I'm just back from a firm that rents out laboratory instruments by the month. They need a benchtop cartesian liquid handling robot: one hollow probe that moves over racks of tubes to draw, inject and collect liquid. Their units change hands often, get leaned on in transit and are splashed with buffer and solvent. Between rentals, one technician has to clean and repair a unit with ordinary hand tools. Volume is 400 a year. It is a premium instrument: cost matters less than a unit that comes back working.

What it has to do:
- Hold five of their racks side by side at 80.6 mm pitch. The racks drop over keys 17 by 4 mm, standing 3 mm high (drawing attached).
- Reach the full width of those five lanes and 230 mm of their depth, plus four reagent bottles up to 60 mm across.
- Take vessels up to 150 mm high, with at least 165 mm of vertical travel. Users reset the working height themselves for other vessels.
- Move at 350 mm/s over the racks and 125 mm/s vertically, with 0.3 kg at the probe.
- Pierce septa with 44 N at full vertical speed.
- Rinse the outside of the probe over 60 mm in routine use, and over 125 mm after deep tubes.
- Carry 100 N of full racks and keep a one-litre spill off the bench.
- Survive a hand leaning with 150 N on whatever sticks out furthest, and a 50 N knock near the top.

What it has to fit:
- A bench bay 800 mm wide, 700 deep and 800 high, including everything that moves and its tubes, when set for 150 mm vessels.
- 27 kg at most, so that two people can lift it.
- Their 24 V, 120 W desk supply.
- Their pump, through 1/8 inch tube with flat-bottomed 1/4-28 fittings.

## Design

**What the racks and the rental trade ask for**

Five lanes at 80.6 mm make 403 mm of width. Reaching 350 mm/s in 0.1 s means 3.5 m/s². I allow 5 kg for everything that moves sideways and 2.5 kg for what moves front to back, so the drives must give 17.5 N and about 9 N, plus friction and what spins up the motors. The vertical drive needs 44 N at 125 mm/s.

The abuse loads size the structure: 150 N down at the furthest overhang, and 50 N sideways near the top.

**An open front, so an arm and not a bridge**

A bridge carried at both ends would be stiffer, but its front rail would stand where the racks go in. I choose a beam across the rear with one arm reaching forward. An open front also lets hands under a needle that pushes with up to 65 N, so a clear guard with a lift-off front must enclose it and cut the motors' supply when opened. It will stick out furthest, so it has to bear the hand's 150 N without tipping the robot, stay within the bay and share the last 2.9 kg with the tower's catch.

The arm pays for this in leverage. The hand's 150 N acts 429 mm ahead of the beam's guide blocks, which is 64 N m. Two 15 mm profile rails, 100 mm apart, turn that into about 640 N on each block, and the upper one is pulled, with 160 N on each of its four M3 screws.

The rails sit on an extruded 6063 spine between two milled 6061 uprights, 16 mm thick. If one upright took the whole load, its rear M6 screw would see about 360 N. The 1.5 mm steel deck is too thin to take that alone, so 3 mm plates back the screws and a folded stiffener boxes in each side.

The hand's load falls only 11 mm ahead of the front feet's centres, so leaning on the arm can't tip the robot: 1.7 N m stands against at least 49 N m from its weight.

**Axes that cross at one height**

*Sideways:* a 12 mm screw of 25 mm lead turns at 840 rpm for 350 mm/s. A 57 mm stepper still gives about 0.30 N m there: 2π × 0.7 × 0.30 / 0.025 is about 53 N, against 17.5 N. A belt would also do, but its return strand needs a second way past the carriage.

*Front to back:* a screw along the arm's axis would run into the sideways screw, which crosses at the same height. A T5 belt straddles that screw, with 1.9 mm between its teeth and the thread. The 42 mm motor lies crosswise behind it. On a 12-tooth wheel, 19.1 mm in pitch diameter, 0.26 N m gives 27 N against 9 N.

*Vertical:* a 35 mm stepper turns an 8 mm screw of 8 mm lead. At speed it gives 2π × 0.55 × 0.133 / 0.008 = 57 N, which is 30% over the piercing force. It stalls at about 65 N. The probe is a 2 mm tube with a 0.8 mm bore, free over 194 mm between its hub and its guide, and bows at 2.05π² × 193 000 × 0.765 / 194² = 79 N. A motor a quarter stronger would stall above that and leave only the guide's long bore to keep probes from bending.

**Keeping the tower plumb on a slotted arm**

The arm is an extrusion 61 mm high with a slot along its right side, through which the tower is carried. In bending it is lightly loaded: 54 N m at its root gives a mean of about 3 MPa in its flanges. The slot leaves it softer in twist, and the knock does twist it: 50 N at 282 mm above the arm's axis is 14 N m. The long 12 mm guide block is catalogued at 36 N m or more about each axis.

The arm's root face and rail seat are milled in one set-up. Two pins in the root enter the carriage and set the tower upright, so a replaced arm needs no shimming.

**One screw for height, one pin for stroke**

The tower carries a dovetail rib, held by a jaw with one M4 screw. The user loosens it, slides the tower along its scale and tightens it again. A loosened jaw could drop the tower on a hand, so a spring catch must grip the rib whenever the catch is let go. Only 4 mm lie between rib and arm, so its fit is still to be checked.

A pin across the tower limits the upward stroke. It gives 185 mm of travel in its upper hole, 56 mm in the lower one, and 233 mm when it is out. The pin's shoulder tightens on a rib of the right wall and its body only slides in the left wall, so a hard pull on the key can't draw the slotted tower together.

**Keeping liquid in the tray**

The pan is pressed in one piece from 1.5 mm aluminium. Only three holes pass through it, each closed by a solid stainless pin on an FKM washer. One litre stands about 7 mm deep over 437 by 344 mm, or about 9 mm with the rack plate displacing some; the walls are 15 mm high inside. The rack keys are arches formed out of the plate, so no loose parts can go missing.

Two acetal wells each hold a steel standpipe. Liquid from the probe rises round it, spills over the pipe's top and drains. The pipes are 130 and 65 mm long, so they wash 125 and 60 mm with the tip 5 mm off the bottom.

**Processes for 400 a year**

- Spine, arm and tower have constant sections and are extruded, then milled and drilled where parts seat or pass.
- Covers, base and stiffeners are laser-cut and bent, with hole positions kept clear of the bends.
- The rack plate is punched, because it needs the formed arches.
- Carriages, clamps and mounts are milled from 6061 with corner radii that a cutter can reach.
- None of our own parts is moulded: at this volume I would rather keep the freedom to change a part.

Motors with encoders, guides, lead screws, belt, bearings and optical home switches are bought in standard sizes.

**Leads that move**

A flat cable in a small chain follows the carriage. The tower's cable and the transfer tube arch together to a clip on a 6 mm rod behind the beam, clear of the racks.

Motor leads and sensor leads have different plug families, so a technician can't put motor current into a 5 V socket. I budget 3.6 A at 24 V for the motor supply, or 86 W, which leaves 34 W for the rest.

**Build and repair order**

The beam, arm and tower are each built on the bench and fitted as units. Bearings are pressed by their inner rings while the far end of the screw is still bare, so no force passes through balls or couplings. The probe holder is tightened last, with the probe down in its guide, through a slot left for the key. In service, once leads and hoses are unplugged, the tower comes off at the jaw, the arm at four screws once its belt is released, and the rack plate lifts out by its grips.

**Against the brief**

- Lane width: met. Travel is 411 mm between the bumpers, for 403 mm of lanes. The sideways motor fills the beam's left end and the right upright stops the carriage, so a beam 20 mm shorter, with 391 mm of travel, would leave at least 12 mm of the lanes' outer edges out of reach. The home switch trips 3 mm before the left bumper, and the probe still passes the left edge by 2 mm and the right one by 3 mm.
- Lane depth: met, 254 mm ahead of the bottles.
- Bottles: met, with four bays 66 mm wide inside and the probe reaching 11 mm past their middles.
- Vessels: met, with 183 mm under the probe guide and 185 mm of travel. Resetting the height is missed until a catch keeps the tower from dropping. Lowered over 17 mm, its guide would also hit the rinse wells, which must then be shorter.
- Speeds, payload and piercing: the forces suffice on paper; to be tested.
- Rinsing: met, 60 and 125 mm.
- Spill: met for a litre that falls into the tray without racks. Racks with solid bases over 403 by 230 mm would raise the level to at least 16 mm, so the pan would need higher walls; the buyer is to be asked about the bases, and the spill is to be tested.
- Splashes: not shown. FKM swells in ketones, so the buyer must name the solvents before seals and paint are settled.
- Racks, 100 N: spread over nine pads; to be tested. The keys are 17 by 4 by 3 mm at 80.6 mm pitch, as asked.
- Hand and knock: the joints worked out above hold, as class 8.8 M3 and M6 screws are proof to 2.9 and 11.6 kN and the beam's blocks are catalogued at 9.1 kN static; the arm's twist, the dovetail clamp's grip in a knock and the guard under a hand are to be tested.
- Bay: the robot, with all that its tower and tube loops sweep, takes about 720 by 600 mm, and the cable arch stands about 700 high when parked. How high its slack rises with the tower nearest the rod is to be tested. Raising the tower uses up the height margin. Whether the guard fits round the tube loops, in the 80 mm of width that are left, is to be checked.
- Mass: budgeted at 21.5 kg, though my estimate of the pieces is nearer 24.1. Under 27 either way as drawn, but the guard and the catch must together fit in the last 2.9 kg; to be weighed.
- Supply: met on that budget, 86 W for the motors and about 18 W for electronics and the rear output, out of 120 W; the draw is to be measured.
- Pump: met; the probe holder has a flat-bottomed 1/4-28 port, and the 1/8 inch tube ends in the same fitting.
- Hand-tool repair: met for changing whole units; new bearings on the lead screws need a press, so the spares kit holds the sideways screw with its bearings on and its nut off, and the vertical drive as a whole unit.
- Cost: not costed.

Weak spots, still open:
- The beam and arm slots are open, so splashes reach the wipers on the guides; they need cover strips, or wipers that resist the solvents.
- At rest, belt tension loads the motor's shaft with 40 N × 9.5 mm = 0.38 N m, of 0.56 allowed; a stall near the motor can briefly make it 71 N × 9.5 mm = 0.67 N m, so the shaft needs an outer bearing or the motor less current.
- Two screws in the tower's head need a ball-end driver.
- There are no brakes; without power, only friction and the motors' detent hold the axes. Whether they keep the needle up is to be worked out, as is a lock for transit.

To be done next; the model that follows has neither yet, so both needs are missed and hold up its release:
1. Fence off the probe: the guard's frame, its seats on the base and its switch in the stop loop are to be worked out.
2. Make the height setting safe: a catch that fits beside the rib and holds up to 25 N of tower is to be worked out.

design.py (build123d, millimetres) builds the pieces and their assembly, and ends with product, the parts list, where each made piece names the folder of its shop programs. Its other words: bodies: what moves as one, the first standing still; joins: how the copies of a body hold; joints: a tree, each at 0 in the pose drawn; stops: copies that meet at the end of a range; couples: gears, screws, belts and cables; cables: drawn only; order: each copy with the way it comes from, and how far; show: about six seconds of the product at work; carries: the load of its use; yearly: how many are made in a year; spec: the ratings, loads, sizes and flows of such a product; drives: what moves each axis; tools: tool points with their payload; unit: two parts of one bought reducer or screw. Part 1 of 4:

FILE: design.py
"""Benchtop cartesian liquid handler: a screw-driven X beam, a belt-driven Y arm and a screw-driven Z tower with one probe."""
from functools import cache
from math import cos, radians, sin, tan

from build123d import *


ADD, CUT = Mode.ADD, Mode.SUBTRACT
RIGHT, LEFT, BACK, FRONT, UP, DOWN = (1, 0, 0), (-1, 0, 0), (0, 1, 0), (0, -1, 0), (0, 0, 1), (0, 0, -1)
STANDING = (Align.CENTER, Align.CENTER, Align.MIN)
SIDES = (-1, 1)
PITCH = {2.5: 0.45, 3: 0.5, 4: 0.7, 5: 0.8, 6: 1.0, 6.35: 0.907}  # ISO coarse, and 1/4-28 UNF
TAP_DRILL = {2.5: 2.05, 3: 2.5, 4: 3.3, 5: 4.2, 6: 5.0, 6.35: 5.5}
CLEAR = {2.5: 2.9, 3: 3.4, 4: 4.5, 5: 5.5, 6: 6.6}
CLINCH = {3: (4.2, 6.3, 1.5), 4: (5.4, 7.9, 2), 5: (6.4, 8.7, 2)}  # shank, body, height
STANDOFF_D, SINK, LEAD_IN = 4.2, 2.24, 0.3
PIN_D, PIN_SEAT, PIN_SLIDE = 3, 2.97, 3.05  # ISO 2338 pins of 3 m6, and their holes: pressed, sliding
PIN_L, PIN_IN, DATUM_H = 12, 7, 2  # locating pins, and the shoulders that rails and blocks lie against

X_RANGE, Y_RANGE, Z_RANGE = (-380, 31), (-294, 6), (-185, 0)
Z_WITHOUT_PIN = 48  # more travel upward for the 175 mm probe, with the stop pin out
X_LEAD, Z_LEAD = 25, 8

# Base
BASE_W, BASE_D, DECK_Z, SKIRT_H, REAR_SKIRT_H = 617, 541, 50, 38, 25
BASE_T, BASE_R, CORNER_GAP, SKIRT_CORNER_R = 1.5, 2.5, 0.2, 5
DECK_HOLES = [(-200, 115), (-200, 231)]  # for accessories
FOOT_D, FOOT_H, FOOT_X, FOOT_Y, FOOT_WEB = 32, 20, 289, 232, 8
STIFFENER_L, STIFFENER_T, STIFFENER_X, STIFFENER_LAP = 524, 2, 242, 22
RIB_L, RIB_Y, RIB_W, RIB_H = 430, -96, 50, 22
BACKING_X, BACKING_Y, BACKING_T = (-24, 13), (60, 235), 3  # across from the upright's screws
UNDER_DECK = DECK_Z - BASE_T

# Uprights and beam
UPRIGHT_T, BEAM_HALF, BEAM_FRONT, BEAM_REAR, BEAM_BOTTOM, BEAM_TOP, BEAM_R = 16, 283, 117.5, 252.5, 203, 400, 22
TOE_Y, TOE_TOP, TOE_BULGE, UPRIGHT_EDGE = 102, 163, (106, 110), 0.8
UPRIGHT_X, UPRIGHT_SCREW_Y = BEAM_HALF + UPRIGHT_T / 2, (118, 164, 209)
AXIS_Z, X_SCREW_Y = 330, 153
COVER_T, COVER_R, COVER_GAP = 1.5, 1.5, 0.2
SLOT_LEFT, SLOT_TOP, SEAM_Z, SEAM_GAP = -197, 363, 295.7, 0.6
PANEL_Y = BEAM_REAR - COVER_T
COVER_PIN_Y, COVER_SCREW_Z, COVER_TAB_H, COVER_SHIFT = (165, 225), 216, 23, 6
TOP_COVER_PIN = (BEAM_FRONT + BEAM_R + 2, BEAM_TOP - COVER_T - PIN_D / 2)
PANEL_SCREW_X, PANEL_SCREW_Z, PANEL_TAB_X = (-240, -80, 80, 240), (275, 388), (195, 250)
VENT_X, VENT_PITCH, VENT_COUNT, VENT_Z = -110, 10, 23, 250
SPINE_FACE, SPINE_BOTTOM, SPINE_WALL, SPINE_SEAT_T = 202, 266, 2.5, 7
SPINE_PORTS = [(208, AXIS_Z + s * 25.5) for s in SIDES]
BOND_AT, BOND_RING_T, BOND_RING_L, BOND_BARREL = (238, 245), 0.8, 16, 3.6  # the frame's bonding point, inside the left upright
OVERLAY, OVERLAY_T = (-269, -213, 262.5, 287), 0.5
DIGITS_AT, DIGITS_W, DIGITS_H, LAMPS_AT = (-253, 274.5), 18, 10.5, [(-236.5, 278), (-236.5, 271)]

# The rod behind the beam that holds up the tower's cable
BRACKET_X, BRACKET_T, BRACKET_Z, BRACKET_SCREW_X = (28.5, 59.5), 14, (380, 396), (44, 54)
ROD_X, ROD_Y, ROD_Z, ROD_D, ROD_SEAT = 34, BEAM_REAR + BRACKET_T / 2, (383, 555), 6, 6.05
CLIP_Z, CLIP_L, CLIP_REACH, CLIP_LUG = 537, 22, 11, 12

# Miniature profile rails: width, height, hole pitch, counterbore depth, assembled height, block width, length, holes across, along
GUIDES = {9: (9, 6.5, 20, 3.5, 10, 20, 32, 15, 10), 12: (12, 8, 25, 4.5, 13, 27, 45.4, 20, 20), 15: (15, 10, 40, 4.5, 16, 32, 58.8, 25, 25)}
BLOCK_THREAD = {9: 3, 12: 3.5, 15: 4}  # depth of the M3 holes in MGN9C, MGN12H and MGN15H blocks
BLOCK_GAP = {9: 2, 12: 3, 15: 4}  # from the rail's seat to their undersides
# NEMA steppers: frame, body length, encoder length, hole square, screw, pilot, shaft, shaft length, corner
MOTORS = {23: (57, 51, 9, 47.14, 4, 38.1, 6.35, 21, 4), 17: (42, 38, 8, 31, 3, 22, 5, 22, 4.5), 14: (35, 42, 8, 26, 3, 22, 5, 15, 3.5)}
BEARINGS = {6900: (10, 13.8, 22, 6), 696: (6, 8.9, 15, 5)}  # bore, inner ring, outside, width
FLAT, RETAINER_T = 0.5, 0.5
NIP = 0.3  # a clamped pair of bearings stands this much proud, which is more than its widths scatter
SWITCH_W, SWITCH_L, SWITCH_T, SWITCH_HOLES, SWITCH_HOLE_AT, SWITCH_BEAM = 13.4, 16, 6, 8, 13, 3

# X drive
X_RAIL_Z, X_RAIL_START, X_RAIL_L, X_RAIL_HOLES = (AXIS_Z - 50, AXIS_Z + 50), -205, 480, 12
KEEPER_X, KEEPER_W, KEEPER_T, KEEPER_SCREWS = (-200, 210), 16, 2, [(x, 300) for x in (-190, 5, 200)]
KEEPER_Z = X_RAIL_Z[0] + GUIDES[15][0] / 2
MOUNT_FACE, MOUNT_T, MOUNT_Y, MOUNT_Z, MOUNT_NOTCH_Y = -221, 10, (124, 199), (276, 372), 139
MOUNT_SCREW_Y, MOUNT_PIN_Y, MOUNT_LEAD_HOLE = (146, 194), (158, 182), (-234, 189)
MOUNT_WALL_T, MOUNT_BORE_DEPTH = 7, 4.2
MOUNT_WALL = MOUNT_FACE + MOUNT_WALL_T  # the side toward the carriage
X_BEARING_AT, X_RETAINER_R, X_END_THREAD, X_WASHER_T = BEAM_HALF + 1.5, 13.5, 10, 1
X_COUPLING_AT, X_COUPLING_L, X_SCREW_START, X_THREAD_START = -210, 22, -199, -188
RECESS_X = X_BEARING_AT + 2 * BEARINGS[6900][3]
X_SWITCH_TIP, X_SWITCH_Y, X_BUMPER_H = 354.5, 145, 12

# The cable chain to the X carriage, and the tray that it rolls on
CHAIN_Y, CHAIN_W, CHAIN_H, CHAIN_ROOM, CHAIN_FLOOR, CHAIN_BEND_X = 145, 21, 10, 16, 1.5, 239
CHAIN_END_L, CHAIN_END_HOLES, CHAIN_FIXED_X, CHAIN_MOVING_X, CHAIN_SPACER_H = 18, 10, 29, -5, 16
CHAIN_TRAY_X, CHAIN_TRAY_Y, CHAIN_TRAY_RIM, CHAIN_STANDOFF = (18, 266), (131, 165), 12, 25
CHAIN_POSTS, CHAIN_TRAY_TOP = [(x, 160.5) for x in (100, 180, 260)], BEAM_BOTTOM + CHAIN_STANDOFF + COVER_T

# Arm, about its own axis: x across from its middle, y as in the product, z from the height of the X screw
ARM_X = 213
CARRIAGE_X, CARRIAGE_Y, CARRIAGE_HALF, WING_T, WING_HALF, X_BLOCK_X = (-35, 27), (121, 186), 32, 10.5, 66, -3
WEB_X, POCKET_Y, POCKET_HALF, POCKET_R = (4, 8), 163, 25.5, 4.2
NUT_SEAT_X, NUT_RECESS_Y, NUT_HOLE_Z, X_NUT_D, X_NUT_FLOAT = -13, 137, 14.5, 17, 1
Y_MOTOR_Y, Y_SWITCH_X, Y_SWITCH_ROOM, Y_SWITCH_TIP, Y_LEAD_HOLE = 185, 2, SWITCH_W + 1, CARRIAGE_Y[0], (22, 143)
ROOT_HALF, ROOT_HALF_H, ROOT_Y, ROOT_SCREWS = 27, 31, 115, [(u * 23, v * 27) for u in SIDES for v in SIDES]  # the heads clear the arm by 0.8
ROOT_PINS, ROOT_PIN_L, ROOT_PIN_BOSS, ROOT_BORE = [(0, s * 26) for s in SIDES], 20, 7, (8.5, 2.5)
ARM_TIP, ARM_HALF_H, ARM_HALF_EDGE, ARM_HALF_MID, ARM_R, CAP_T = -263, 30.5, 18, 21, 2.5, 3
ARM_SLOT_HALF, CHANNEL_HALF, ARM_LIP_X, RAIL_SEAT_X, RAIL_SEAT_T = 11.5, 15.5, 17.5, -9, 5.5
ARM_PORTS, PEG_D, PEG_L = [(u * 13, v * 23) for u in SIDES for v in SIDES], 4, 8
PEG_PLAY, PEG_SCREW = 0.05, (ARM_PORTS[0][0], ARM_TIP + 5)
Y_RAIL_START, Y_RAIL_L, Y_RAIL_HOLES = -232, 350, 14
BELT_PITCH, BELT_TEETH, BELT_X, BELT_BACK, BELT_TOOTH, WHEEL_TEETH, WHEEL_R = 5, 185, (10.5, 16.5), 1, 1.2, 12, 9.1
IDLER_Y = Y_MOTOR_Y - (BELT_TEETH - WHEEL_TEETH) * BELT_PITCH / 2
IDLER_SEAT_X, CHEEK_X, CHEEK_END, IDLER_BLOCK_END = 8.8, (18.2, 20.5), -243, -235
BELT_TAKE_UP, TENSION_AT, TENSION_SCREW_L, IDLER_NUT = 1.5, (-5, 4.3), 16, (3, 24, 25)  # the take-up is each way
IDLER_FRONT, IDLER_NUT_X = ARM_TIP + BELT_TAKE_UP, RAIL_SEAT_X - RAIL_SEAT_T - IDLER_NUT[0] / 2
SLIDER_Y, SLIDER_HALF, SLIDER_X, SLIDER_STEP_X, SLIDER_Z, SLIDER_NECK, SLIDER_R = 87, 23, (4, 17.3), 10.2, (-13, 15), (-WHEEL_R, 7.3), 2.2
BELT_JOINT = SLIDER_Y + GUIDES[12][8] / 2  # the belt's ends butt at a block screw, where the comb has no land
BELT_TOOTH_Y, TOOTH_GROOVE, TOOTH_FLANK = [BELT_JOINT + (k + 0.5) * BELT_PITCH for k in range(-67, 16)], 2.7, 20
COMB_Y, COMB_TOP = (BELT_JOINT - 7 * BELT_PITCH - 1, BELT_JOINT + 6 * BELT_PITCH + 1), -4
Y_OVERTRAVEL = 2  # from the home switch's beam to the bumper; the vane then still has 1.5 to the fork's floor
VANE = (Y_SWITCH_TIP + SWITCH_BEAM + Y_OVERTRAVEL - Y_RANGE[1] - SLIDER_Y - SLIDER_HALF, 3)
BELT_CLAMP_Z, BELT_CLAMP_T, BELT_EAR, BELT_SCREWS = -10, 2, 6.6, [(7.1, SLIDER_Y + k * 19.7) for k in (-1, 0, 1)]
CLAMP_HALF, CLAMP_Y, JAW_FRONT, JAW_GAP, JAW_SCREW_X, JAW_PIN_Z = 11, (77.5, 108), 62, 0.6, 21.3, 8
CLAMP_SCREWS, CLAMP_DOWELS, JAW_HEEL = [(93, 0), (100, -4), (100, 4)], [(88.5, -4.5), (105, -4.5)], 1.5
X_FLAG_Z, X_FLAG_L, Z_FLAG_L, FLAG_IN, BUMPER_H = X_SWITCH_TIP + SWITCH_BEAM - AXIS_Z, 20, 16, 8, 5

# Tower, from the front left corner of its lower end
TOWER_X, TOWER_Y, TOWER_Z = 28, 56, -85  # on the arm
TOWER_W, TOWER_D, TOWER_H, TOWER_R, TOWER_WALL, TOWER_LEFT_WALL = 50, 53, 397, 4, 2.5, 3
DOVETAIL_Y, DOVETAIL_W, DOVETAIL_H, DOVETAIL_ANGLE, CREST_GAP = 26, 14, 3, 60, 0.2
DOVETAIL_RUN = DOVETAIL_H / tan(radians(DOVETAIL_ANGLE))
GROOVE_FLOOR, GROOVE_Y = TOWER_X - DOVETAIL_H - CREST_GAP, [TOWER_Y + DOVETAIL_Y + s * (DOVETAIL_W / 2 + DOVETAIL_RUN * CREST_GAP / DOVETAIL_H) for s in SIDES]
STRIP_RIB_Y, STRIP_RIB_W, STRIP_RIB_H = (15, 37), 2.5, 1.5
TOWER_PORTS = [(4.3, 4.3), (TOWER_W - 4.3, 4.3), (4.3, TOWER_D - 4.3)]
PROBE_X, PROBE_Y, TOWER_SLOT_W, TOWER_SLOT_Z = 15, -14.5, 11.5, (64.5, 339)
STOP_Y, STOP_Z, STOP_D, STOP_WALL = 10, (339.5, 210.5), 7, 6  # the holes for 125 and 56 mm probes
STOP_HOLE, STOP_MOUTH, STOP_SUNK, STOP_KEY = 7.1, 8, 0.5, 3
STOP_M, STOP_RELIEF, STOP_SOCKET, STOP_PILOT = 5, (3.8, 1.6), 3.5, (3.1, 5)  # relief and pilot: across, long
STOP_SEAT_X = TOWER_W - STOP_WALL + 0.3  # a spot face on the rib, for the pin's shoulder
STOP_BODY_L, STOP_TIP_L = STOP_SEAT_X - STOP_SUNK, TOWER_W - STOP_SEAT_X
SPINE_SCREW_Z = (22, 189.5, 369)
SENSING_Y, SENSING_HOLE, SENSING_SOCKET, SENSING_PLUG_L = 27, 7, (12, 5), 12
VALVE_SOCKET_AT, VALVE_SOCKET_PITCH = (21, 35), 0.5
DUCT_X, DUCT_Y, DUCT_WALL, DUCT_OPEN = (37, 42), (2, 5.5), 1.5, (44, 16)  # the valve lead's duct, and how far it is opened from the foot and the top
DUCT_WINDOW = (sum(DUCT_X) / 2, DUCT_Y[1] + DUCT_WALL / 2, DUCT_X[1] - DUCT_X[0])  # x, y, diameter
TICK_Y, TICK_START, TICK_PITCH, TICK_COUNT, TICK_W, TICK_DEPTH = 36, 35, 5, 32, 1, 0.2
Z_SPINE_X, Z_SPINE_HALF, Z_SPINE_Z = (TOWER_LEFT_WALL, 9), 12, (0.5, 377)
Z_RAIL_START, Z_RAIL_L, Z_RAIL_HOLES, Z_RAIL_PIN_Z, Z_BLOCK_Z = 11, 270, 14, (26, 266), 216
Z_RAIL_PIN_L, Z_RAIL_PIN_H = 6, 1.4  # pressed in against a gauge to this height, 0.6 under the block
Z_SCREW_X, Z_SCREW_Y, Z_CORE_X, Z_CORE_Y = 29, 31.5, 46.5, (14, 49)
Z_MOUNT_Z, Z_MOUNT_SCREWS, Z_RETAINER_R = (282, 318), [(28, 288), (28, 310)], 10
Z_COUPLING_AT, Z_COUPLING_L, Z_SPACER_L, Z_SWITCH_X, Z_SWITCH_TIP = 295, 20, 3, 27.5, 284
Z_FOOT_H, Z_FOOT_SCREWS, FOOT_PLATE_SCREWS = 10, [(24.5, 5.5), (33.5, 5.5)], [(14.5, 19), (41, 19), (27, 44)]
Z_CARRIAGE_X, Z_CARRIAGE_Y, Z_CARRIAGE_Z, Z_SHELF_TOP = (19, 22.5, 31, 37), (3.3, 14, 44), (200, 232), 206.5
Z_NUT_HOLE, Z_NUT_D, Z_NUT_FLOAT, Z_SHELF_STEP = 8, 10, 0.6, (34.5, 26)  # the step passes the valve's socket and lead
Z_BAR, Z_BAR_BOTTOM, Z_BAR_TOP, Z_BAR_SCREW_Z = 10, Z_CARRIAGE_Z[0], STOP_Z[0] - STOP_D / 2, (204.5, 219)
BLOCK_W, BLOCK_Y, BLOCK_Z, BRIDGE_Z, BLOCK_SCREW_Z = 10, (-9, -0.7), (219, 287), 255, (262, 283)
BLOCK_HOLE_Z, Z_BAR_HOLE_Z = (250, 274), (306, 331)
HOLDER_W, HOLDER_Y, HOLDER_Z, HUB_Z, HUB_D, STUD_Z = 11, (-22, -0.9), (197, 225), (204, 213), 5.4, 207.5
HOLDER_SCREW_Y, HOLDER_FLOAT, STUD_M, STUD_L, STUD_BALL = sum(BLOCK_Y) / 2, 0.4, 3, 8, 0.3
PROBE_D, PROBE_WALL, PROBE_TIP, HUB_BORE, TAB_T = 2, 0.6, -2, 2.05, 0.5
FOOT_PLATE_T, KEYWAY_W, GUIDE_FOOT_T, GUIDE_SCREWS = 3, 5, 3, [(2.5, -11), (27.5, -11), (30, 6), (39, 6)]
TONGUE_X, GUIDE_FOOT_GAP = 32, 0.3  # the right edge of the foot plate's tongue, and the seam beside it
INSERT_D, INSERT_FLANGE_D, INSERT_FLANGE_H, INSERT_H = 13.9, 15.5, 2, 12
INSERT_BORE, INSERT_MOUTH, INSERT_VENT, INSERT_GROOVE = 2.3, 3.6, 2.4, (11.5, (5.5, 7.5))
TOP_CAP_T, GLAND_AT, GLAND_R, GLAND_RISE, GLAND_BEND = 2, (29, 39), 45, 8, 45
LUG_L, LUG_HOLES = 13, [(TOWER_W + 7, y) for y in (39.5, 47.5)]

# Tray, about its middle
TRAY_X, TRAY_Y, PAN_W, PAN_D, PAN_H, PAN_T, PAN_R, PAN_EDGE_R = 82.5, -96, 440, 347, 16.5, 1.5, 7, 3.5
PLATE_W, PLATE_D, PLATE_T, PLATE_CORNER, PAD_H = 433, 338, 2, 15, 2
PLATE_Z = PAN_T + PAD_H
PLATE_TOP = PLATE_Z + PLATE_T
GRIP_L, GRIP_H, GRIP_R, GRIP_SLOT, GRIP_SLOT_DOWN = 61, 9, 3, (24, 4), 5.5
RACK_PITCH, BRIDGE = 80.6, (17, 4, 3)
BRIDGES = [(k * RACK_PITCH, y, 90) for k in range(-2, 3) for y in (-143, 84.5)] + [((k + 0.5) * RACK_PITCH, y, 0) for k in range(-2, 2) for y in (-146, 92.5)]
TRAY_PINS, TRAY_PIN_HOLE, TRAY_PIN_D, TRAY_PIN_H = [(-175, -92), (175, -92), (175, 120)], 14, 13.4, 3.9
TRAY_SEAL_T, SEAL_GAP, SPIGOT_D = 2, 1.6, 7.5
TRAY_STUD_M, TRAY_STUD_L, TRAY_STUD_RELIEF, TRAY_PIN_EDGE, TRAY_PIN_SLOT = 4, 6.5, (3, 2), 0.4, (2, 1)
PLATE_HOLES = [(0, 19, 12), (0, 0, 3), (6, 0, 3), (-176, -133, 6), (-194, -149, 4), (194, -149, 4), (194, 148, 4)]
PADS = [(x, y) for x in (-202, 0, 202) for y in (-158, -15, 158)]  # the outer ones' rims lie beyond the probe's reach
BIN_X, BIN_Y, BIN_L, BIN_W, BIN_H, BIN_T, DIVIDER_H, BIN_BAYS = -13, 132, 328, 69, 34, 1.5, 19, 4
DIVIDER_X = [(k - BIN_BAYS / 2) * BIN_L / BIN_BAYS for k in range(1, BIN_BAYS)]
BIN_KEY_X, BIN_KEY_PLAY = [s * (DIVIDER_X[-1] + 4) for s in SIDES], 0.6  # two more arches stand in slots of the holder's floor
BRIDGES += [(BIN_X + x, BIN_Y, 90) for x in BIN_KEY_X]
WELLS, WELL_D, WELL_H, WELL_BORE, TIE_Z = [(-186, 122), (-186, 139)], 17, 166, 11, 133  # 4.5 or more inside the stops, and 2.5 or more short of the home switches
DRAIN_Z, DRAIN_ANGLES, SUMP, BARB_L = (45, 110), (150, 90), 3, 11  # of the deep and the shallow well
STANDPIPE_D, STANDPIPE_WALL, STANDPIPE_SEAT, STANDPIPE_IN, STANDPIPE_TOP = 6, 0.5, 5.92, 14, 158
STANDPIPE_FOOT = [z - SUMP - STANDPIPE_IN for z in DRAIN_Z]

# Boards: size, screw holes, and plugs as reference: (kind, x, y, turn), each about the board's middle
BOARD_T, SPACER_H = 1.6, 5
PLUGS = {"SH2": (4, 2.9, 6), "PH4": (9.9, 4.5, 8), "PH6": (13.9, 4.5, 8), "XH2": (7.4, 5.7, 10), "XH4": (12.4, 5.7, 10), "VH2": (7.9, 8.5, 16), "PHD12": (13.9, 5, 9)}
MAIN_AT, MAIN_SIZE, MAIN_HOLES = (-20, 194.5), (220, 109), [(x, y) for x in (-105, 0, 105) for y in (-49.5, 30)]
MAIN_PLUGS = {"J6": ("VH2", -93, 22, 0), "J7": ("XH4", -32, -47, 0), "J8": ("PH4", -55, -47, 0), "J9": ("PH4", -70, -47, 0), "J10": ("PH6", -88, -47, 0), "J11": ("PHD12", 26, -45.5, 90), "J13": ("XH2", -102, -22, 90)}
PORT_X = {"J1": -95, "J2": -62, "J3": -28, "J4": 8, "J5": 50}  # DC inlet, contacts, Ethernet, RS-232, tower
PORT_PEGS, PORT_OUT = {"J4": 25, "J5": 33.3}, 4  # D-sub shells E and A; how far the other ports pass the board's edge
XPORT, XPORT_PEGS, XPORT_TABS = (33.9, 16.25, 13.5), (11.43, 10.85, 3.25), (16.05, 13.9, 1.6)  # XPort module: length, width, height; its pegs and shield tabs: apart, behind the face, hole
JACK_PINS, JACK_SIDE, D_SUB_Z, HOOD_BACK, CONTACT_PITCH = 7.2, 4.7, 6.3, 17, 3.81
SWITCH_AT, MAIN_STANDOFF = (-155, 240), 8
CARRIAGE_BOARD_AT, CARRIAGE_BOARD_SIZE, CARRIAGE_BOARD_HOLES = (-8, 147), (46, 40), [(18, 15), (-18, -10)]
CARRIAGE_BOARD_HOLES += [(x - CARRIAGE_BOARD_AT[0], CARRIAGE_BOARD_AT[1] - CHAIN_Y) for x in (CHAIN_MOVING_X + s * CHAIN_END_HOLES / 2 for s in SIDES)]
CARRIAGE_PLUGS = {"J1": ("PHD12", -18.5, 2, 90), "J2": ("XH4", -8, -15.5, 0), "J3": ("PH4", 4.5, -16, 0), "J4": ("PH4", 16.5, -16, 0)}
DISPLAY_AT, DISPLAY_SIZE, DISPLAY_STANDOFF = (-248, 261), (48, 56), 10
DISPLAY_HOLES, DISPLAY_PLUGS = [(-17.5, 4.5), (19.5, 22), (19.5, 5)], {"J1": ("PH6", -10, -23, 0)}
TOWER_BOARD_AT, TOWER_BOARD_SIZE, TOWER_BOARD_HOLES, TOWER_STANDOFF = (28, 29), (37, 41), [(-14.5, -10), (-14.5, 14), (14.5, 16.5)], 25
TOWER_BOARD_TONGUE = (-8, 15.5, 6)  # from, to, depth: between the Z bar and the rib that takes the stop pin
TOWER_PLUGS = {"J1": ("PHD12", 1, 10, 0), "J2": ("XH4", -3.5, -9.5, 0), "J3": ("PH4", 8.7, -16.5, 0), "J4": ("PH4", -2.5, -16.5, 0), "J6": ("SH2", 11.5, -10.5, 0)}
SENSING_FACE, SENSING_Z = TOWER_W - TOWER_WALL - 0.5, TOWER_H + TOP_CAP_T - TOWER_STANDOFF + SENSING_SOCKET[1] / 2  # the socket on the tower board

# Where the loose leads lie
TUBE_END, TUBE_WAY, FITTING_L = (-27, -38, 67), (0.1, 1, 0), 29


# Features

def axis(at, way, across=None):
    """A place whose +z points along way."""
    return Location(Plane(origin=at, z_dir=way, x_dir=across or (BACK if abs(way[0]) > 0.9 else RIGHT)))


def outline(corners, mode=ADD):
    """A closed outline in the open sketch; a corner's third number is its radius."""
    with BuildSketch() as shape:
        Polygon(*[c[:2] for c in corners], align=None)
        for corner in corners:
            if len(corner) > 2:
                fillet(shape.vertices().sort_by_distance((*corner[:2], 0))[0], corner[2])
    add(shape.sketch, mode=mode)


def rectangle(u, v, r=0):
    return [(a, b, r) if r else (a, b) for a, b in ((u[0], v[0]), (u[1], v[0]), (u[1], v[1]), (u[0], v[1]))]


def prism(plane, corners, length, mode=ADD):
    with BuildSketch(plane) as section:
        outline(corners)
    extrude(section.sketch, length, dir=plane.z_dir, mode=mode)


def block(x, y, z, mode=ADD):
    prism(Plane.XY.offset(z[0]), rectangle(x, y), z[1] - z[0], mode)


def span(middle, size):
    return middle - size / 2, middle + size / 2


def rods(points, way, d, length, mode=ADD):
    with Locations(*[axis(p, way) for p in points]):
        Cylinder(d / 2, length, align=STANDING, mode=mode)


def holes(points, way, d, depth, sink=0, bore=None):
    """Holes from points along way, with a 90 degree mouth of diameter sink, or a counterbore (diameter, depth)."""
    with Locations(*[axis(p, way) for p in points]):
        Cylinder(d / 2, depth, align=STANDING, mode=CUT)
        if sink:
            Cone(sink / 2, d / 2, (sink - d) / 2, align=STANDING, mode=CUT)
        if bore:
            Cylinder(bore[0] / 2, bore[1], align=STANDING, mode=CUT)


def tapped(points, way, m, depth):
    """Blind threads, drilled two pitches deeper."""
    holes(points, way, TAP_DRILL[m], depth + round(2 * PITCH[m] + 0.1, 1), bore=(m, depth))


def countersunk(points, way, m, depth):
    holes(points, way, CLEAR[m], depth, sink=SINK * m)


def seat(points, way, d, depth):
    """A reamed or bored seat with its lead-in."""
    holes(points, way, d, depth, sink=d + 2 * LEAD_IN)


def slots(places, length, width, depth):
    for place in places:
        with BuildSketch(Plane(place)) as shape:
            SlotOverall(length, width)
        extrude(shape.sketch, depth, mode=CUT)


def flange(at, out, up, length, t, r, height, over=0):
    """A bent edge. at: the middle of its start, on the sheet's outer face. over: how far the leg passes each end of the bend."""
    plane = Plane(origin=at, x_dir=out, z_dir=Vector(out).cross(Vector(up)))
    prism(plane.offset(-length / 2), [(-1, 0), (r + t, 0, r + t), (r + t, height), (r, height), (r, t, r), (-1, t)], length)
    if over:
        prism(plane.offset(-length / 2 - over), rectangle((r, r + t), (r + t + t / 2, height)), length + 2 * over)


def turned(profile):
    """A round body from (radius, z) corners."""
    with BuildSketch(Plane.XZ) as half:
        outline(profile)
    revolve(half.sketch, Axis.Z)


def hexagon(across, z, mode=ADD):
    with BuildSketch(Plane.XY.offset(z[0])) as shape:
        RegularPolygon(across / 2, 6, major_radius=False)
    extrude(shape.sketch, z[1] - z[0], mode=mode)


def square(pitch):
    return [(u * pitch / 2, v * pitch / 2) for u in SIDES for v in SIDES]


def rail_holes(size, length, count):
    first = {9: 5, 12: 10, 15: 20}[size]
    return [first + k * GUIDES[size][2] for k in range(count)]


def block_holes(size):
    """Along and across a guide block."""
    return [(u * GUIDES[size][8] / 2, v * GUIDES[size][7] / 2) for u in SIDES for v in SIDES]


# Hole patterns that two pieces share
X_RAIL_SCREWS = [(X_RAIL_START + x, z) for z in X_RAIL_Z for x in rail_holes(15, X_RAIL_L, X_RAIL_HOLES)]
X_BLOCK_SCREWS = [(X_BLOCK_X + u, z - AXIS_Z + v) for z in X_RAIL_Z for u, v in block_holes(15)]
X_MOTOR_SCREWS = [(X_SCREW_Y + u, AXIS_Z + v) for u, v in square(MOTORS[23][3])]
Y_RAIL_SCREWS = [Y_RAIL_START + y for y in rail_holes(12, Y_RAIL_L, Y_RAIL_HOLES)]
Y_BLOCK_SCREWS = [(SLIDER_Y + u, v) for u, v in block_holes(12)]
Y_MOTOR_SCREWS = [(Y_MOTOR_Y + u, v) for u, v in square(MOTORS[17][3])]
Z_RAIL_SCREWS = [Z_RAIL_START + z for z in rail_holes(9, Z_RAIL_L, Z_RAIL_HOLES)]
Z_BLOCK_SCREWS = [(DOVETAIL_Y + v, Z_BLOCK_Z + u) for u, v in block_holes(9)]
Z_MOTOR_SCREWS = [(Z_SCREW_X + u, Z_SCREW_Y + v) for u, v in square(MOTORS[14][3])]
X_SWITCH_SCREWS = [(y, X_SWITCH_TIP + SWITCH_HOLE_AT) for y in span(X_SWITCH_Y, SWITCH_HOLES)]
Y_SWITCH_SCREWS = [(Y_SWITCH_TIP + SWITCH_HOLE_AT, z) for z in span(0, SWITCH_HOLES)]
Z_SWITCH_SCREWS = [(x, Z_SWITCH_TIP + SWITCH_HOLE_AT) for x in span(Z_SWITCH_X, SWITCH_HOLES)]
MAIN_POSTS = [(MAIN_AT[0] + x, MAIN_AT[1] + y) for x, y in MAIN_HOLES]
DISPLAY_POSTS = [(DISPLAY_AT[0] + x, DISPLAY_AT[1] + z) for x, z in DISPLAY_HOLES]
CARRIAGE_POSTS = [(CARRIAGE_BOARD_AT[0] + x, CARRIAGE_BOARD_AT[1] - y) for x, y in CARRIAGE_BOARD_HOLES]
TOWER_POSTS = [(TOWER_BOARD_AT[0] + x, TOWER_BOARD_AT[1] + y) for x, y in TOWER_BOARD_HOLES]
PANEL_TABS = [s * x for s in SIDES for x in PANEL_TAB_X]
PANEL_SCREWS = [(x, z) for x in PANEL_SCREW_X for z in PANEL_SCREW_Z]
BRACKET_SCREWS = [(x, PANEL_SCREW_Z[1]) for x in BRACKET_SCREW_X]
SPINE_PINS = [(SPINE_FACE + SPINE_SEAT_T / 2, z) for z in X_RAIL_Z]
MOUNT_PINS = [(y, MOUNT_Z[0] + MOUNT_T / 2) for y in MOUNT_PIN_Y]
UPRIGHT_PINS = {side: [*SPINE_PINS, TOP_COVER_PIN, *[(y, COVER_SCREW_Z) for y in COVER_PIN_Y], *(MOUNT_PINS if side < 0 else [])] for side in SIDES}
Z_RAIL_PINS = [(DOVETAIL_Y - (GUIDES[9][0] + PIN_D) / 2, z) for z in Z_RAIL_PIN_Z]
CHAIN_SCREWS = [(x, CHAIN_Y) for x in span(CHAIN_FIXED_X, CHAIN_END_HOLES)]
DECK_PINS = [(TRAY_X + x, TRAY_Y + y) for x, y in TRAY_PINS]
MAIN_TOP = BEAM_BOTTOM + MAIN_STANDOFF + BOARD_T
PORT_CUTS = {"J1": (10, 12, 5.5), "J2": (33.5, 8.5, 3.7), "J3": (17.3, 14.5, 6.8), "J4": (18.5, 10, D_SUB_Z), "J5": (26.8, 10, D_SUB_Z)}  # width, height, middle above the board


# Base

def make_base():
    bend = BASE_R + BASE_T
    width, depth = BASE_W - 2 * bend, BASE_D - 2 * bend
    with BuildPart() as base:
        block(span(0, width), span(0, depth), (UNDER_DECK, DECK_Z))
        for s in SIDES:
            flange((s * width / 2, 0, DECK_Z), (s, 0, 0), DOWN, depth, BASE_T, BASE_R, SKIRT_H, BASE_R - CORNER_GAP)
        fillet(base.edges().filter_by(Axis.X).group_by(Axis.Z)[0].group_by(Axis.Y)[-1], SKIRT_CORNER_R)
        flange((0, -depth / 2, DECK_Z), FRONT, DOWN, width, BASE_T, BASE_R, SKIRT_H, bend)
        flange((0, depth / 2, DECK_Z), BACK, DOWN, width, BASE_T, BASE_R, REAR_SKIRT_H, bend)
        holes([(s * UPRIGHT_X, y, DECK_Z) for s in SIDES for y in UPRIGHT_SCREW_Y], DOWN, CLEAR[6], BASE_T)
        holes([(x, y, DECK_Z) for x, y in DECK_PINS], DOWN, CLINCH[4][0], BASE_T)
        holes([(x, y, DECK_Z) for x, y in DECK_HOLES], DOWN, CLEAR[4], BASE_T)
    return base.part


@cache
def make_stiffener():
    """A Z section that boxes in one edge of the base and carries two feet"""
    t, r, x, edge = STIFFENER_T, BASE_R, STIFFENER_X, BASE_W / 2 - BASE_T
    section = [(x - STIFFENER_LAP, UNDER_DECK), (x + t, UNDER_DECK, r + t), (x + t, FOOT_H + t, r), (edge, FOOT_H + t), (edge, FOOT_H),
               (x, FOOT_H, r + t), (x, UNDER_DECK - t, r), (x - STIFFENER_LAP, UNDER_DECK - t)]
    with BuildPart() as part:
        prism(Plane.XZ.offset(-STIFFENER_L / 2), section, STIFFENER_L)
        holes([(FOOT_X, s * FOOT_Y, FOOT_H) for s in SIDES], UP, CLINCH[5][0], t)
        holes([(UPRIGHT_X, s * y, FOOT_H) for s in SIDES for y in UPRIGHT_SCREW_Y], UP, 12, t)
    return part.part


@cache
def make_backing_plate():
    """Under the deck, beside the skirt: spreads an upright's toe and screws over the thin sheet"""
    with BuildPart() as plate:
        prism(Plane.XY.offset(-BACKING_T / 2), rectangle(BACKING_X, BACKING_Y, 3), BACKING_T)
        holes([(0, y, BACKING_T / 2) for y in UPRIGHT_SCREW_Y], DOWN, CLEAR[6], BACKING_T)
    return plate.part


def make_deck_rib():
    """A hat section under the middle of the tray"""
    t, r, w, lap = BASE_T, BASE_R, RIB_W / 2, RIB_W / 2 + STIFFENER_LAP
    half = [(w, -RIB_H, r + t), (w, -t, r), (lap, -t), (lap, 0), (w - t, 0, r + t), (w - t, t - RIB_H, r)]
    with BuildPart() as rib:
        prism(Plane.YZ.offset(-RIB_L / 2), half + [(-c[0], *c[1:]) for c in half[::-1]], RIB_L)
    return rib.part


# Beam

def upright(side):
    """The plate, from its inner face at x = 0 outward. Pins in that face locate the spine and the X motor, and carry both covers."""
    outer, inward, outward = side * UPRIGHT_T, (-side, 0, 0), (side, 0, 0)
    knee, crown = (BEAM_FRONT, BEAM_TOP - BEAM_R), (BEAM_FRONT + BEAM_R, BEAM_TOP)
    with BuildPart() as plate:
        with BuildSketch(Plane.YZ):
            with BuildLine():
                Polyline(crown, (BEAM_REAR, BEAM_TOP), (BEAM_REAR, DECK_Z), (TOE_Y, DECK_Z))
                ThreePointArc((TOE_Y, DECK_Z), TOE_BULGE, (BEAM_FRONT, TOE_TOP))
                Line((BEAM_FRONT, TOE_TOP), knee)
                RadiusArc(knee, crown, BEAM_R)
            make_face()
        extrude(amount=UPRIGHT_T, dir=outward)
        chamfer(plate.faces().sort_by(Axis((0, 0, 0), outward))[-1].edges(), UPRIGHT_EDGE)
        tapped([(outer / 2, y, DECK_Z) for y in UPRIGHT_SCREW_Y], UP, 6, 17)
        seat([(0, y, z) for y, z in UPRIGHT_PINS[side]], outward, PIN_SEAT, PIN_IN + 1)
        countersunk([(outer, y, z) for y, z in SPINE_PORTS], inward, 5, UPRIGHT_T)
        if side < 0:
            countersunk([(outer, y, MOUNT_Z[0] + MOUNT_T / 2) for y in MOUNT_SCREW_Y], inward, 5, UPRIGHT_T)
            tapped([(0, *BOND_AT)], outward, 4, 9)
        else:
            outside, width = BEARINGS[6900][2:]
            shoulder = X_BEARING_AT - BEAM_HALF
            recess = UPRIGHT_T - shoulder - 2 * width
            holes([(outer, X_SCREW_Y, AXIS_Z)], inward, 19, UPRIGHT_T)
            seat([(outer, X_SCREW_Y, AXIS_Z)], inward, outside, UPRIGHT_T - shoulder)  # ISO 15 bearing 6900
            retainers = [(outer, X_SCREW_Y, AXIS_Z + s * X_RETAINER_R) for s in SIDES]
            tapped(retainers, inward, 3, recess + 7)
            holes(retainers, inward, 7.5, recess + NIP)
    return plate.part


def make_left_upright():
    return upright(-1)


def make_right_upright():
    return upright(1)


def spine_section(stock=0):
    """A closed extrusion with two rail seats, two screw ports and a trough for the Y motor"""
    face, top, rear, wall = SPINE_FACE, BEAM_TOP - COVER_T, PANEL_Y - COVER_T, SPINE_WALL
    low, high = (z - GUIDES[15][0] / 2 for z in X_RAIL_Z)
    pad, inner, land = PANEL_SCREW_Z[0] + 7, face + SPINE_SEAT_T, face - stock
    outer = [(face - 2, SPINE_BOTTOM), (PANEL_Y, SPINE_BOTTOM), (PANEL_Y, pad), (rear, pad + COVER_T), (rear, top - 3), (rear - 3, top), (land, top),
             (land, high), (face - 2, high), (face - 2, high - 3.5), (face, high - 3.5), (face, AXIS_Z + 22.5), (face + 5.5, AXIS_Z + 17), (face + 5.5, AXIS_Z - 17),
             (face, AXIS_Z - 22.5), (face, low + 20), (land, low + 20), (land, low), (face - 2, low)]
    half = [(face + 9, 16), (face + 11, 21), (face + 11, 29), (face + 4, 34), (face + 4, 41), (inner, 44), (inner, 56), (face + 4, 59)]
    room = [(y, AXIS_Z + z) for y, z in half] + [(face + 4, top - wall), (rear - 5, top - wall), (rear - 5, top - 16), (rear - wall, top - 19),
            (rear - wall, pad + 2), (rear - 4, pad), (rear - 4, SPINE_BOTTOM + wall), (face + 4, SPINE_BOTTOM + wall)] + [(y, AXIS_Z - z) for y, z in half[::-1]]
    with BuildSketch() as section:
        outline(outer)
        outline(room, CUT)
        with Locations(*SPINE_PORTS):
            Circle(TAP_DRILL[5] / 2, mode=CUT)
    return section.sketch


def make_spine():
    """Its ends are milled square to the rail seats, and so square the uprights."""
    with BuildPart() as spine:
        extrude(Plane.YZ.offset(-BEAM_HALF) * spine_section(), 2 * BEAM_HALF, dir=RIGHT)
        for s in SIDES:
            holes([(s * BEAM_HALF, y, z) for y, z in SPINE_PORTS], (-s, 0, 0), 5, 16)
            seat([(s * BEAM_HALF, y, z) for y, z in SPINE_PINS], (-s, 0, 0), PIN_SLIDE, PIN_IN)
        holes([(x, SPINE_FACE, z) for x, z in X_RAIL_SCREWS], BACK, 3, SPINE_SEAT_T)
        tapped([(x, SPINE_FACE, z) for x, z in KEEPER_SCREWS], BACK, 3, 5)
        holes([(x, PANEL_Y, z) for x, z in PANEL_SCREWS + BRACKET_SCREWS], FRONT, 4, 7)
    return spine.part


def make_rail_keeper():
    """Keeps the lower X rail, which carries the arm's weight, on its shoulder."""
    with BuildPart() as keeper:
        block(KEEPER_X, (SPINE_FACE - KEEPER_T, SPINE_FACE), (KEEPER_Z, KEEPER_Z + KEEPER_W))
        holes([(x, SPINE_FACE, z) for x, z in KEEPER_SCREWS], FRONT, CLEAR[3], KEEPER_T)
    return keeper.part


def make_top_cover():
    """Screwed along its rear skirt; it lies on the spine, and at its front on a pin in each upright."""
    t, half, back = COVER_T, BEAM_HALF - COVER_GAP, PANEL_Y - COVER_T
    low, skirt = SEAM_Z + SEAM_GAP, PANEL_SCREW_Z[1] - 9
    section = [(BEAM_FRONT, low), (BEAM_FRONT, BEAM_TOP, BEAM_R), (PANEL_Y, BEAM_TOP, COVER_R + t), (PANEL_Y, skirt),
               (back, skirt), (back, BEAM_TOP - t, COVER_R), (BEAM_FRONT + t, BEAM_TOP - t, BEAM_R - t), (BEAM_FRONT + t, low)]
    with BuildPart() as cover:
        prism(Plane.YZ.offset(-half), section, 2 * half)
        block((SLOT_LEFT, half), (BEAM_FRONT, BEAM_FRONT + t), (low, SLOT_TOP), CUT)
        holes([(x, PANEL_Y, PANEL_SCREW_Z[1]) for x in PANEL_SCREW_X + BRACKET_SCREW_X], FRONT, CLEAR[4], t)
    return cover.part

def make_lower_cover():
    """Lifted onto two pins in each upright and pushed back; the rear panel's screws keep it there."""
    t, bend, half, floor = COVER_T, COVER_R + COVER_T, BEAM_HALF - COVER_GAP, BEAM_BOTTOM + COVER_T
    front_end, rear_end, tab = BEAM_FRONT + BEAM_R + 5, PANEL_Y - bend, (COVER_PIN_Y[0] - 15, COVER_PIN_Y[1] + 15)
    play, hook, top = PIN_D / 2 + 0.5, COVER_SCREW_Z + PIN_D / 2, BEAM_BOTTOM + COVER_TAB_H
    section = [(BEAM_FRONT, SEAM_Z), (BEAM_FRONT, BEAM_BOTTOM, BEAM_R), (front_end, BEAM_BOTTOM), (front_end, floor), (BEAM_FRONT + t, floor, BEAM_R - t), (BEAM_FRONT + t, SEAM_Z)]
    with BuildPart() as cover:
        prism(Plane.YZ.offset(-half), section, 2 * half)
        block(span(0, 2 * (half - bend)), (front_end, rear_end), (BEAM_BOTTOM, floor))
        for s in SIDES:
            flange((s * (half - bend), sum(tab) / 2, BEAM_BOTTOM), (s, 0, 0), UP, tab[1] - tab[0], t, COVER_R, COVER_TAB_H)
            flange((s * sum(PANEL_TAB_X) / 2, rear_end, BEAM_BOTTOM), BACK, UP, PANEL_TAB_X[1] - PANEL_TAB_X[0] + 24, t, COVER_R, COVER_TAB_H)
            for y in COVER_PIN_Y:
                near, far, low = y + COVER_SHIFT - play, y + COVER_SHIFT + play, COVER_SCREW_Z - play
                prism(Plane.YZ.offset(s * (half - t / 2) - t / 2), [(y - play, low), (far, low), (far, top - 2), (far + 1, top), (near - 1, top), (near, top - 2), (near, hook), (y - play, hook)], t, CUT)
        holes([(x, PANEL_Y, COVER_SCREW_Z) for x in PANEL_TABS], FRONT, CLINCH[4][0], t)
        holes([(x, y, BEAM_BOTTOM) for x, y in MAIN_POSTS + CHAIN_POSTS], UP, STANDOFF_D, t)
        holes([(x, BEAM_FRONT, z) for x, z in DISPLAY_POSTS], BACK, STANDOFF_D, t)
        holes([(x, BEAM_FRONT, z) for x, z in LAMPS_AT], BACK, 3.4, t)
        block(span(DIGITS_AT[0], DIGITS_W + 0.6), (BEAM_FRONT, BEAM_FRONT + t), span(DIGITS_AT[1], DIGITS_H + 0.6), CUT)
    return cover.part


def make_rear_panel():
    """Ports, power switch and vents"""
    with BuildPart() as panel:
        with BuildSketch(Plane.XZ.offset(-BEAM_REAR)):
            outline(rectangle(span(0, 2 * (BEAM_HALF - COVER_GAP)), (BEAM_BOTTOM, BEAM_TOP - 2), 1))
            with Locations(*PANEL_SCREWS, *BRACKET_SCREWS, *[(x, COVER_SCREW_Z) for x in PANEL_TABS]):
                Circle(CLEAR[4] / 2, mode=CUT)
            for ref, (w, h, z) in PORT_CUTS.items():
                with Locations((MAIN_AT[0] + PORT_X[ref], MAIN_TOP + z)):
                    RectangleRounded(w, h, 0.5, mode=CUT)
            with Locations(*[(x, MAIN_TOP + D_SUB_Z) for ref in ("J4", "J5") for x in span(MAIN_AT[0] + PORT_X[ref], PORT_PEGS[ref])]):
                Circle(CLEAR[3] / 2, mode=CUT)
            with Locations(SWITCH_AT):
                Rectangle(19.2, 12.9, mode=CUT)
            with Locations(*[(VENT_X + k * VENT_PITCH, VENT_Z) for k in range(VENT_COUNT)]):
                SlotOverall(22, 4, rotation=90, mode=CUT)
        extrude(amount=COVER_T)
    return panel.part


def make_chain_tray():
    """Carries the cable chain's lower run, over the main board"""
    t, (left, right), (front, rear), under = COVER_T, CHAIN_TRAY_X, CHAIN_TRAY_Y, CHAIN_TRAY_TOP - COVER_T
    with BuildPart() as tray:
        block(CHAIN_TRAY_X, (front + COVER_R + t, rear), (under, CHAIN_TRAY_TOP))
        flange(((left + right) / 2, front + COVER_R + t, under), FRONT, UP, right - left, t, COVER_R, CHAIN_TRAY_RIM)
        holes([(x, y, under) for x, y in CHAIN_POSTS], UP, CLEAR[3], t)
        holes([(x, y, under) for x, y in CHAIN_SCREWS], UP, CLINCH[3][0], t)
    return tray.part


def make_rod_bracket():
    """Screwed through the rear panel to the spine"""
    back = BEAM_REAR + BRACKET_T
    with BuildPart() as bracket:
        block(BRACKET_X, (BEAM_REAR, back), BRACKET_Z)
        seat([(ROD_X, ROD_Y, BRACKET_Z[1])], DOWN, ROD_SEAT, BRACKET_Z[1] - ROD_Z[0])
        holes([(ROD_X, back, PANEL_SCREW_Z[1])], FRONT, 3, BRACKET_T / 2)
        holes([(x, back, z) for x, z in BRACKET_SCREWS], FRONT, CLEAR[4], BRACKET_T)
    return bracket.part


def make_support_rod():
    with BuildPart() as rod:
        rods([(0, 0, 0)], UP, ROD_D, ROD_Z[1] - ROD_Z[0])
    return rod.part


def make_display_overlay():
    with BuildPart() as overlay:
        with BuildSketch(Plane.XZ.offset(-BEAM_FRONT)):
            outline(rectangle(OVERLAY[:2], OVERLAY[2:], 2))
            with Locations(DIGITS_AT):
                Rectangle(DIGITS_W, DIGITS_H, mode=CUT)
            with Locations(*LAMPS_AT):
                Circle(1.6, mode=CUT)
        extrude(amount=OVERLAY_T)
    return overlay.part


def make_x_motor_mount():
    """An angle that holds the NEMA 23 motor off the left upright"""
    wall, shelf = MOUNT_WALL, MOUNT_Z[0] + MOUNT_T
    with BuildPart() as mount:
        block((MOUNT_FACE, wall), MOUNT_Y, MOUNT_Z)
        prism(Plane.XY.offset(MOUNT_Z[0]), [(-BEAM_HALF, MOUNT_NOTCH_Y), (MOUNT_FACE - 1, MOUNT_NOTCH_Y, POCKET_R), (MOUNT_FACE - 1, MOUNT_Y[0]), (wall, MOUNT_Y[0]),
                                            (wall, MOUNT_Y[1]), (-BEAM_HALF, MOUNT_Y[1])], MOUNT_T)
        seat([(wall, X_SCREW_Y, AXIS_Z)], LEFT, MOTORS[23][5] + 0.1, MOUNT_WALL_T)
        holes([(wall, y, z) for y, z in X_MOTOR_SCREWS], LEFT, CLEAR[4], MOUNT_WALL_T, bore=(7.5, MOUNT_BORE_DEPTH))
        holes([(*MOUNT_LEAD_HOLE, shelf)], DOWN, 12, MOUNT_T)
        tapped([(-BEAM_HALF, y, shelf - MOUNT_T / 2) for y in MOUNT_SCREW_Y], RIGHT, 5, 16)
        seat([(-BEAM_HALF, y, z) for y, z in MOUNT_PINS], RIGHT, PIN_SLIDE, PIN_IN)
        holes([(wall, y, z) for y, z in X_SWITCH_SCREWS], LEFT, 3, MOUNT_WALL_T)
        holes([(wall, X_SWITCH_Y, AXIS_Z + X_FLAG_Z)], LEFT, CLEAR[4], MOUNT_WALL_T)  # the flag runs on into it in an overrun
    return mount.part


# Arm

def make_x_carriage():
    """Hangs by a shoulder on the lower of the two X blocks; carries the X nut, the arm and the NEMA 17 Y motor"""
    (left, right), (front, rear), web = CARRIAGE_X, CARRIAGE_Y, WEB_X[1] - WEB_X[0]
    tip = Y_MOTOR_Y + MOTORS[17][0] / 2
    with BuildPart() as carriage:
        block(CARRIAGE_X, CARRIAGE_Y, span(0, 2 * CARRIAGE_HALF))
        block(CARRIAGE_X, (rear - WING_T, rear), span(0, 2 * WING_HALF))
        block(CARRIAGE_X, (rear, rear + DATUM_H), (X_RAIL_Z[0] - AXIS_Z + GUIDES[15][5] / 2, POCKET_R - POCKET_HALF))
        for x in ((left - 10, WEB_X[0]), (WEB_X[1], right + 10)):
            prism(Plane.XZ.offset(-rear - DATUM_H), rectangle(x, span(0, 2 * POCKET_HALF), POCKET_R), rear + DATUM_H - POCKET_Y, CUT)
        prism(Plane.YZ.offset(WEB_X[0]), [(rear, -POCKET_HALF), (tip - 9, -POCKET_HALF), (tip, 9 - POCKET_HALF), (tip, POCKET_HALF - 9), (tip - 9, POCKET_HALF), (rear, POCKET_HALF)], web)
        block((WEB_X[1], right), (front, POCKET_Y), span(0, 2 * CHANNEL_HALF), CUT)
        block((Y_SWITCH_X, WEB_X[1]), (front, X_SCREW_Y), span(0, Y_SWITCH_ROOM), CUT)
        prism(Plane.YZ.offset(left), rectangle((NUT_RECESS_Y, POCKET_Y + 10), span(0, 2 * (POCKET_HALF - POCKET_R)), POCKET_R), NUT_SEAT_X - left, CUT)
        seat([(WEB_X[0], Y_MOTOR_Y, 0)], RIGHT, MOTORS[17][5] + 0.1, web)
        holes([(WEB_X[1], y, z) for y, z in Y_MOTOR_SCREWS], LEFT, CLEAR[3], web)
        holes([(NUT_SEAT_X, X_SCREW_Y, 0)], RIGHT, X_NUT_D + X_NUT_FLOAT, WEB_X[1] - NUT_SEAT_X)  # the nut finds the screw before it is tightened
        tapped([(NUT_SEAT_X, X_SCREW_Y, s * NUT_HOLE_Z) for s in SIDES], RIGHT, 4, 9)
        holes([(x, rear, z) for x, z in X_BLOCK_SCREWS], FRONT, CLEAR[3], WING_T)
        tapped([(x, front, z) for x, z in ROOT_SCREWS], BACK, 4, 11.5)
        seat([(x, front, z) for x, z in ROOT_PINS], BACK, PIN_SLIDE, PIN_IN + 1.5)
        tapped([(Y_SWITCH_X, y, z) for y, z in Y_SWITCH_SCREWS], LEFT, 3, 7)
        tapped([(x, y, -CARRIAGE_HALF) for x, y in CARRIAGE_POSTS], UP, 3, 7)
        holes([(*Y_LEAD_HOLE, -CARRIAGE_HALF)], UP, 6, CARRIAGE_HALF - CHANNEL_HALF)
        seat([(left, X_SWITCH_Y, X_FLAG_Z)], RIGHT, PIN_SEAT, FLAG_IN + 1)
    return carriage.part


def make_root_flange():
    """Clamps the arm to the carriage. The arm's two pins pass it, and so do belt, rail and slider; no screw of it locates anything."""
    thick = CARRIAGE_Y[0] - ROOT_Y
    with BuildPart() as plate:
        with BuildSketch(Plane.XZ.offset(-CARRIAGE_Y[0])):
            RectangleRounded(2 * ROOT_HALF, 2 * ROOT_HALF_H, 3)
            outline(rectangle((RAIL_SEAT_X - 0.5, ARM_LIP_X + 1.5), span(0, 2 * CHANNEL_HALF), 3.2), CUT)
        extrude(amount=thick)
        holes([(x, CARRIAGE_Y[0], z) for x, z in ARM_PORTS], FRONT, CLEAR[4], thick, bore=ROOT_BORE)
        holes([(x, ROOT_Y, z) for x, z in ROOT_SCREWS], BACK, CLEAR[4], thick)
        holes([(x, CARRIAGE_Y[0], z) for x, z in ROOT_PINS], FRONT, CLEAR[PIN_D], thick)
    return plate.part


def barrel():
    """The arm's outer section."""
    with BuildSketch() as section:
        with BuildLine():
            for s in SIDES:
                ThreePointArc((s * ARM_HALF_EDGE, -ARM_HALF_H), (s * ARM_HALF_MID, 0), (s * ARM_HALF_EDGE, ARM_HALF_H))
                Line((-ARM_HALF_EDGE, s * ARM_HALF_H), (ARM_HALF_EDGE, s * ARM_HALF_H))
        make_face()
        fillet(section.vertices(), ARM_R)
    return section.sketch


def arm_section(stock=0):
    """stock: what the extrusion has on the rail's seat and shoulder, for milling."""
    shell, edge = barrel(), GUIDES[12][0] / 2
    side, low, high, boss = 9.5, CHANNEL_HALF + 2.5, ARM_HALF_H - 2.5, ROOT_PIN_BOSS / 2
    hollow = [(side, low, 2), (side, high, 2), (boss, high, 1), (boss, ROOT_PINS[1][1] - boss, 2.5)]
    with BuildSketch() as section:
        add(shell)
        outline(rectangle((RAIL_SEAT_X, ARM_LIP_X), span(0, 2 * CHANNEL_HALF), 1), CUT)
        outline(rectangle((RAIL_SEAT_X, RAIL_SEAT_X + DATUM_H), (-edge - DATUM_H, stock - edge)))  # the rail lies on this rib
        outline(rectangle((RAIL_SEAT_X - 1, RAIL_SEAT_X + stock), (-edge, edge + 1)))
        outline(rectangle((0, 2 * ARM_HALF_MID), span(0, 2 * ARM_SLOT_HALF)), CUT)
        outline(rectangle((-ARM_HALF_EDGE, RAIL_SEAT_X - RAIL_SEAT_T), span(0, 2 * CHANNEL_HALF), 1), CUT)
        for s in SIDES:
            outline([(s * way * x, s * z, r) for way in (1, -1) for x, z, r in hollow[::way]], CUT)
        with Locations(*ARM_PORTS):
            Circle(TAP_DRILL[4] / 2, mode=CUT)
    return section.sketch


def make_y_housing():
    """Its ends are milled square to the rail's seat. Two pins in its root enter the carriage, and set the tower plumb."""
    with BuildPart() as housing:
        extrude(Plane.XZ.offset(-ROOT_Y) * arm_section(), ROOT_Y - ARM_TIP, dir=FRONT)
        holes([(x, ROOT_Y, z) for x, z in ARM_PORTS], FRONT, 4, 16)
        seat([(x, ROOT_Y, z) for x, z in ROOT_PINS], FRONT, PIN_SEAT, PIN_IN + 1)
        seat([(x, ARM_TIP, z) for x, z in ARM_PORTS[::3]], BACK, PEG_D, PEG_L + 2)
        holes([(*PEG_SCREW, -ARM_HALF_H)], UP, 3, ARM_HALF_H + ARM_PORTS[0][1])
        holes([(RAIL_SEAT_X, y, 0) for y in Y_RAIL_SCREWS], LEFT, 3, RAIL_SEAT_T)
        holes([(RAIL_SEAT_X, IDLER_Y, 0)], LEFT, CLEAR[3] + 2 * BELT_TAKE_UP, RAIL_SEAT_T)
        holes([(x, y, -ARM_HALF_H) for x, y in BELT_SCREWS], UP, 5.5, ARM_HALF_H - CHANNEL_HALF)  # the way to the belt clamp's screws
    return housing.part


def make_y_end_cap():
    with BuildPart() as cap:
        extrude(Plane.XZ.offset(-ARM_TIP) * barrel(), CAP_T, dir=FRONT)
        rods([(x, ARM_TIP, z) for x, z in ARM_PORTS[::3]], BACK, PEG_D - PEG_PLAY, PEG_L)
        chamfer(cap.edges().group_by(Axis.Y)[-1], LEAD_IN)
    return cap.part


def make_idler_block():
    """The belt's tensioner. A set screw against the rail's end pushes it forward; the idler's axle, reached through the cheek, then locks it."""
    half, web = ARM_SLOT_HALF - 0.2, IDLER_FRONT + 2
    with BuildPart() as body:
        prism(Plane.XY.offset(-half), [(RAIL_SEAT_X, IDLER_FRONT), (CHEEK_X[1], IDLER_FRONT), (CHEEK_X[1], CHEEK_END), (CHEEK_X[0], CHEEK_END), (CHEEK_X[0], web, 2.7),
                                       (IDLER_SEAT_X, web, 2.7), (IDLER_SEAT_X, IDLER_BLOCK_END), (RAIL_SEAT_X, IDLER_BLOCK_END)], 2 * half)
        block((RAIL_SEAT_X, RAIL_SEAT_X + DATUM_H + 0.3), (IDLER_FRONT, IDLER_BLOCK_END), (-half, 0.2 - GUIDES[12][0] / 2), CUT)
        holes([(CHEEK_X[1], IDLER_Y, 0)], LEFT, 6.4, CHEEK_X[1] - CHEEK_X[0])
        holes([(IDLER_SEAT_X, IDLER_Y, 0)], LEFT, CLEAR[3], IDLER_SEAT_X - RAIL_SEAT_X)
        holes([(TENSION_AT[0], IDLER_FRONT, TENSION_AT[1])], BACK, 3, IDLER_BLOCK_END - IDLER_FRONT, bore=(CLEAR[3], 16))
    return body.part
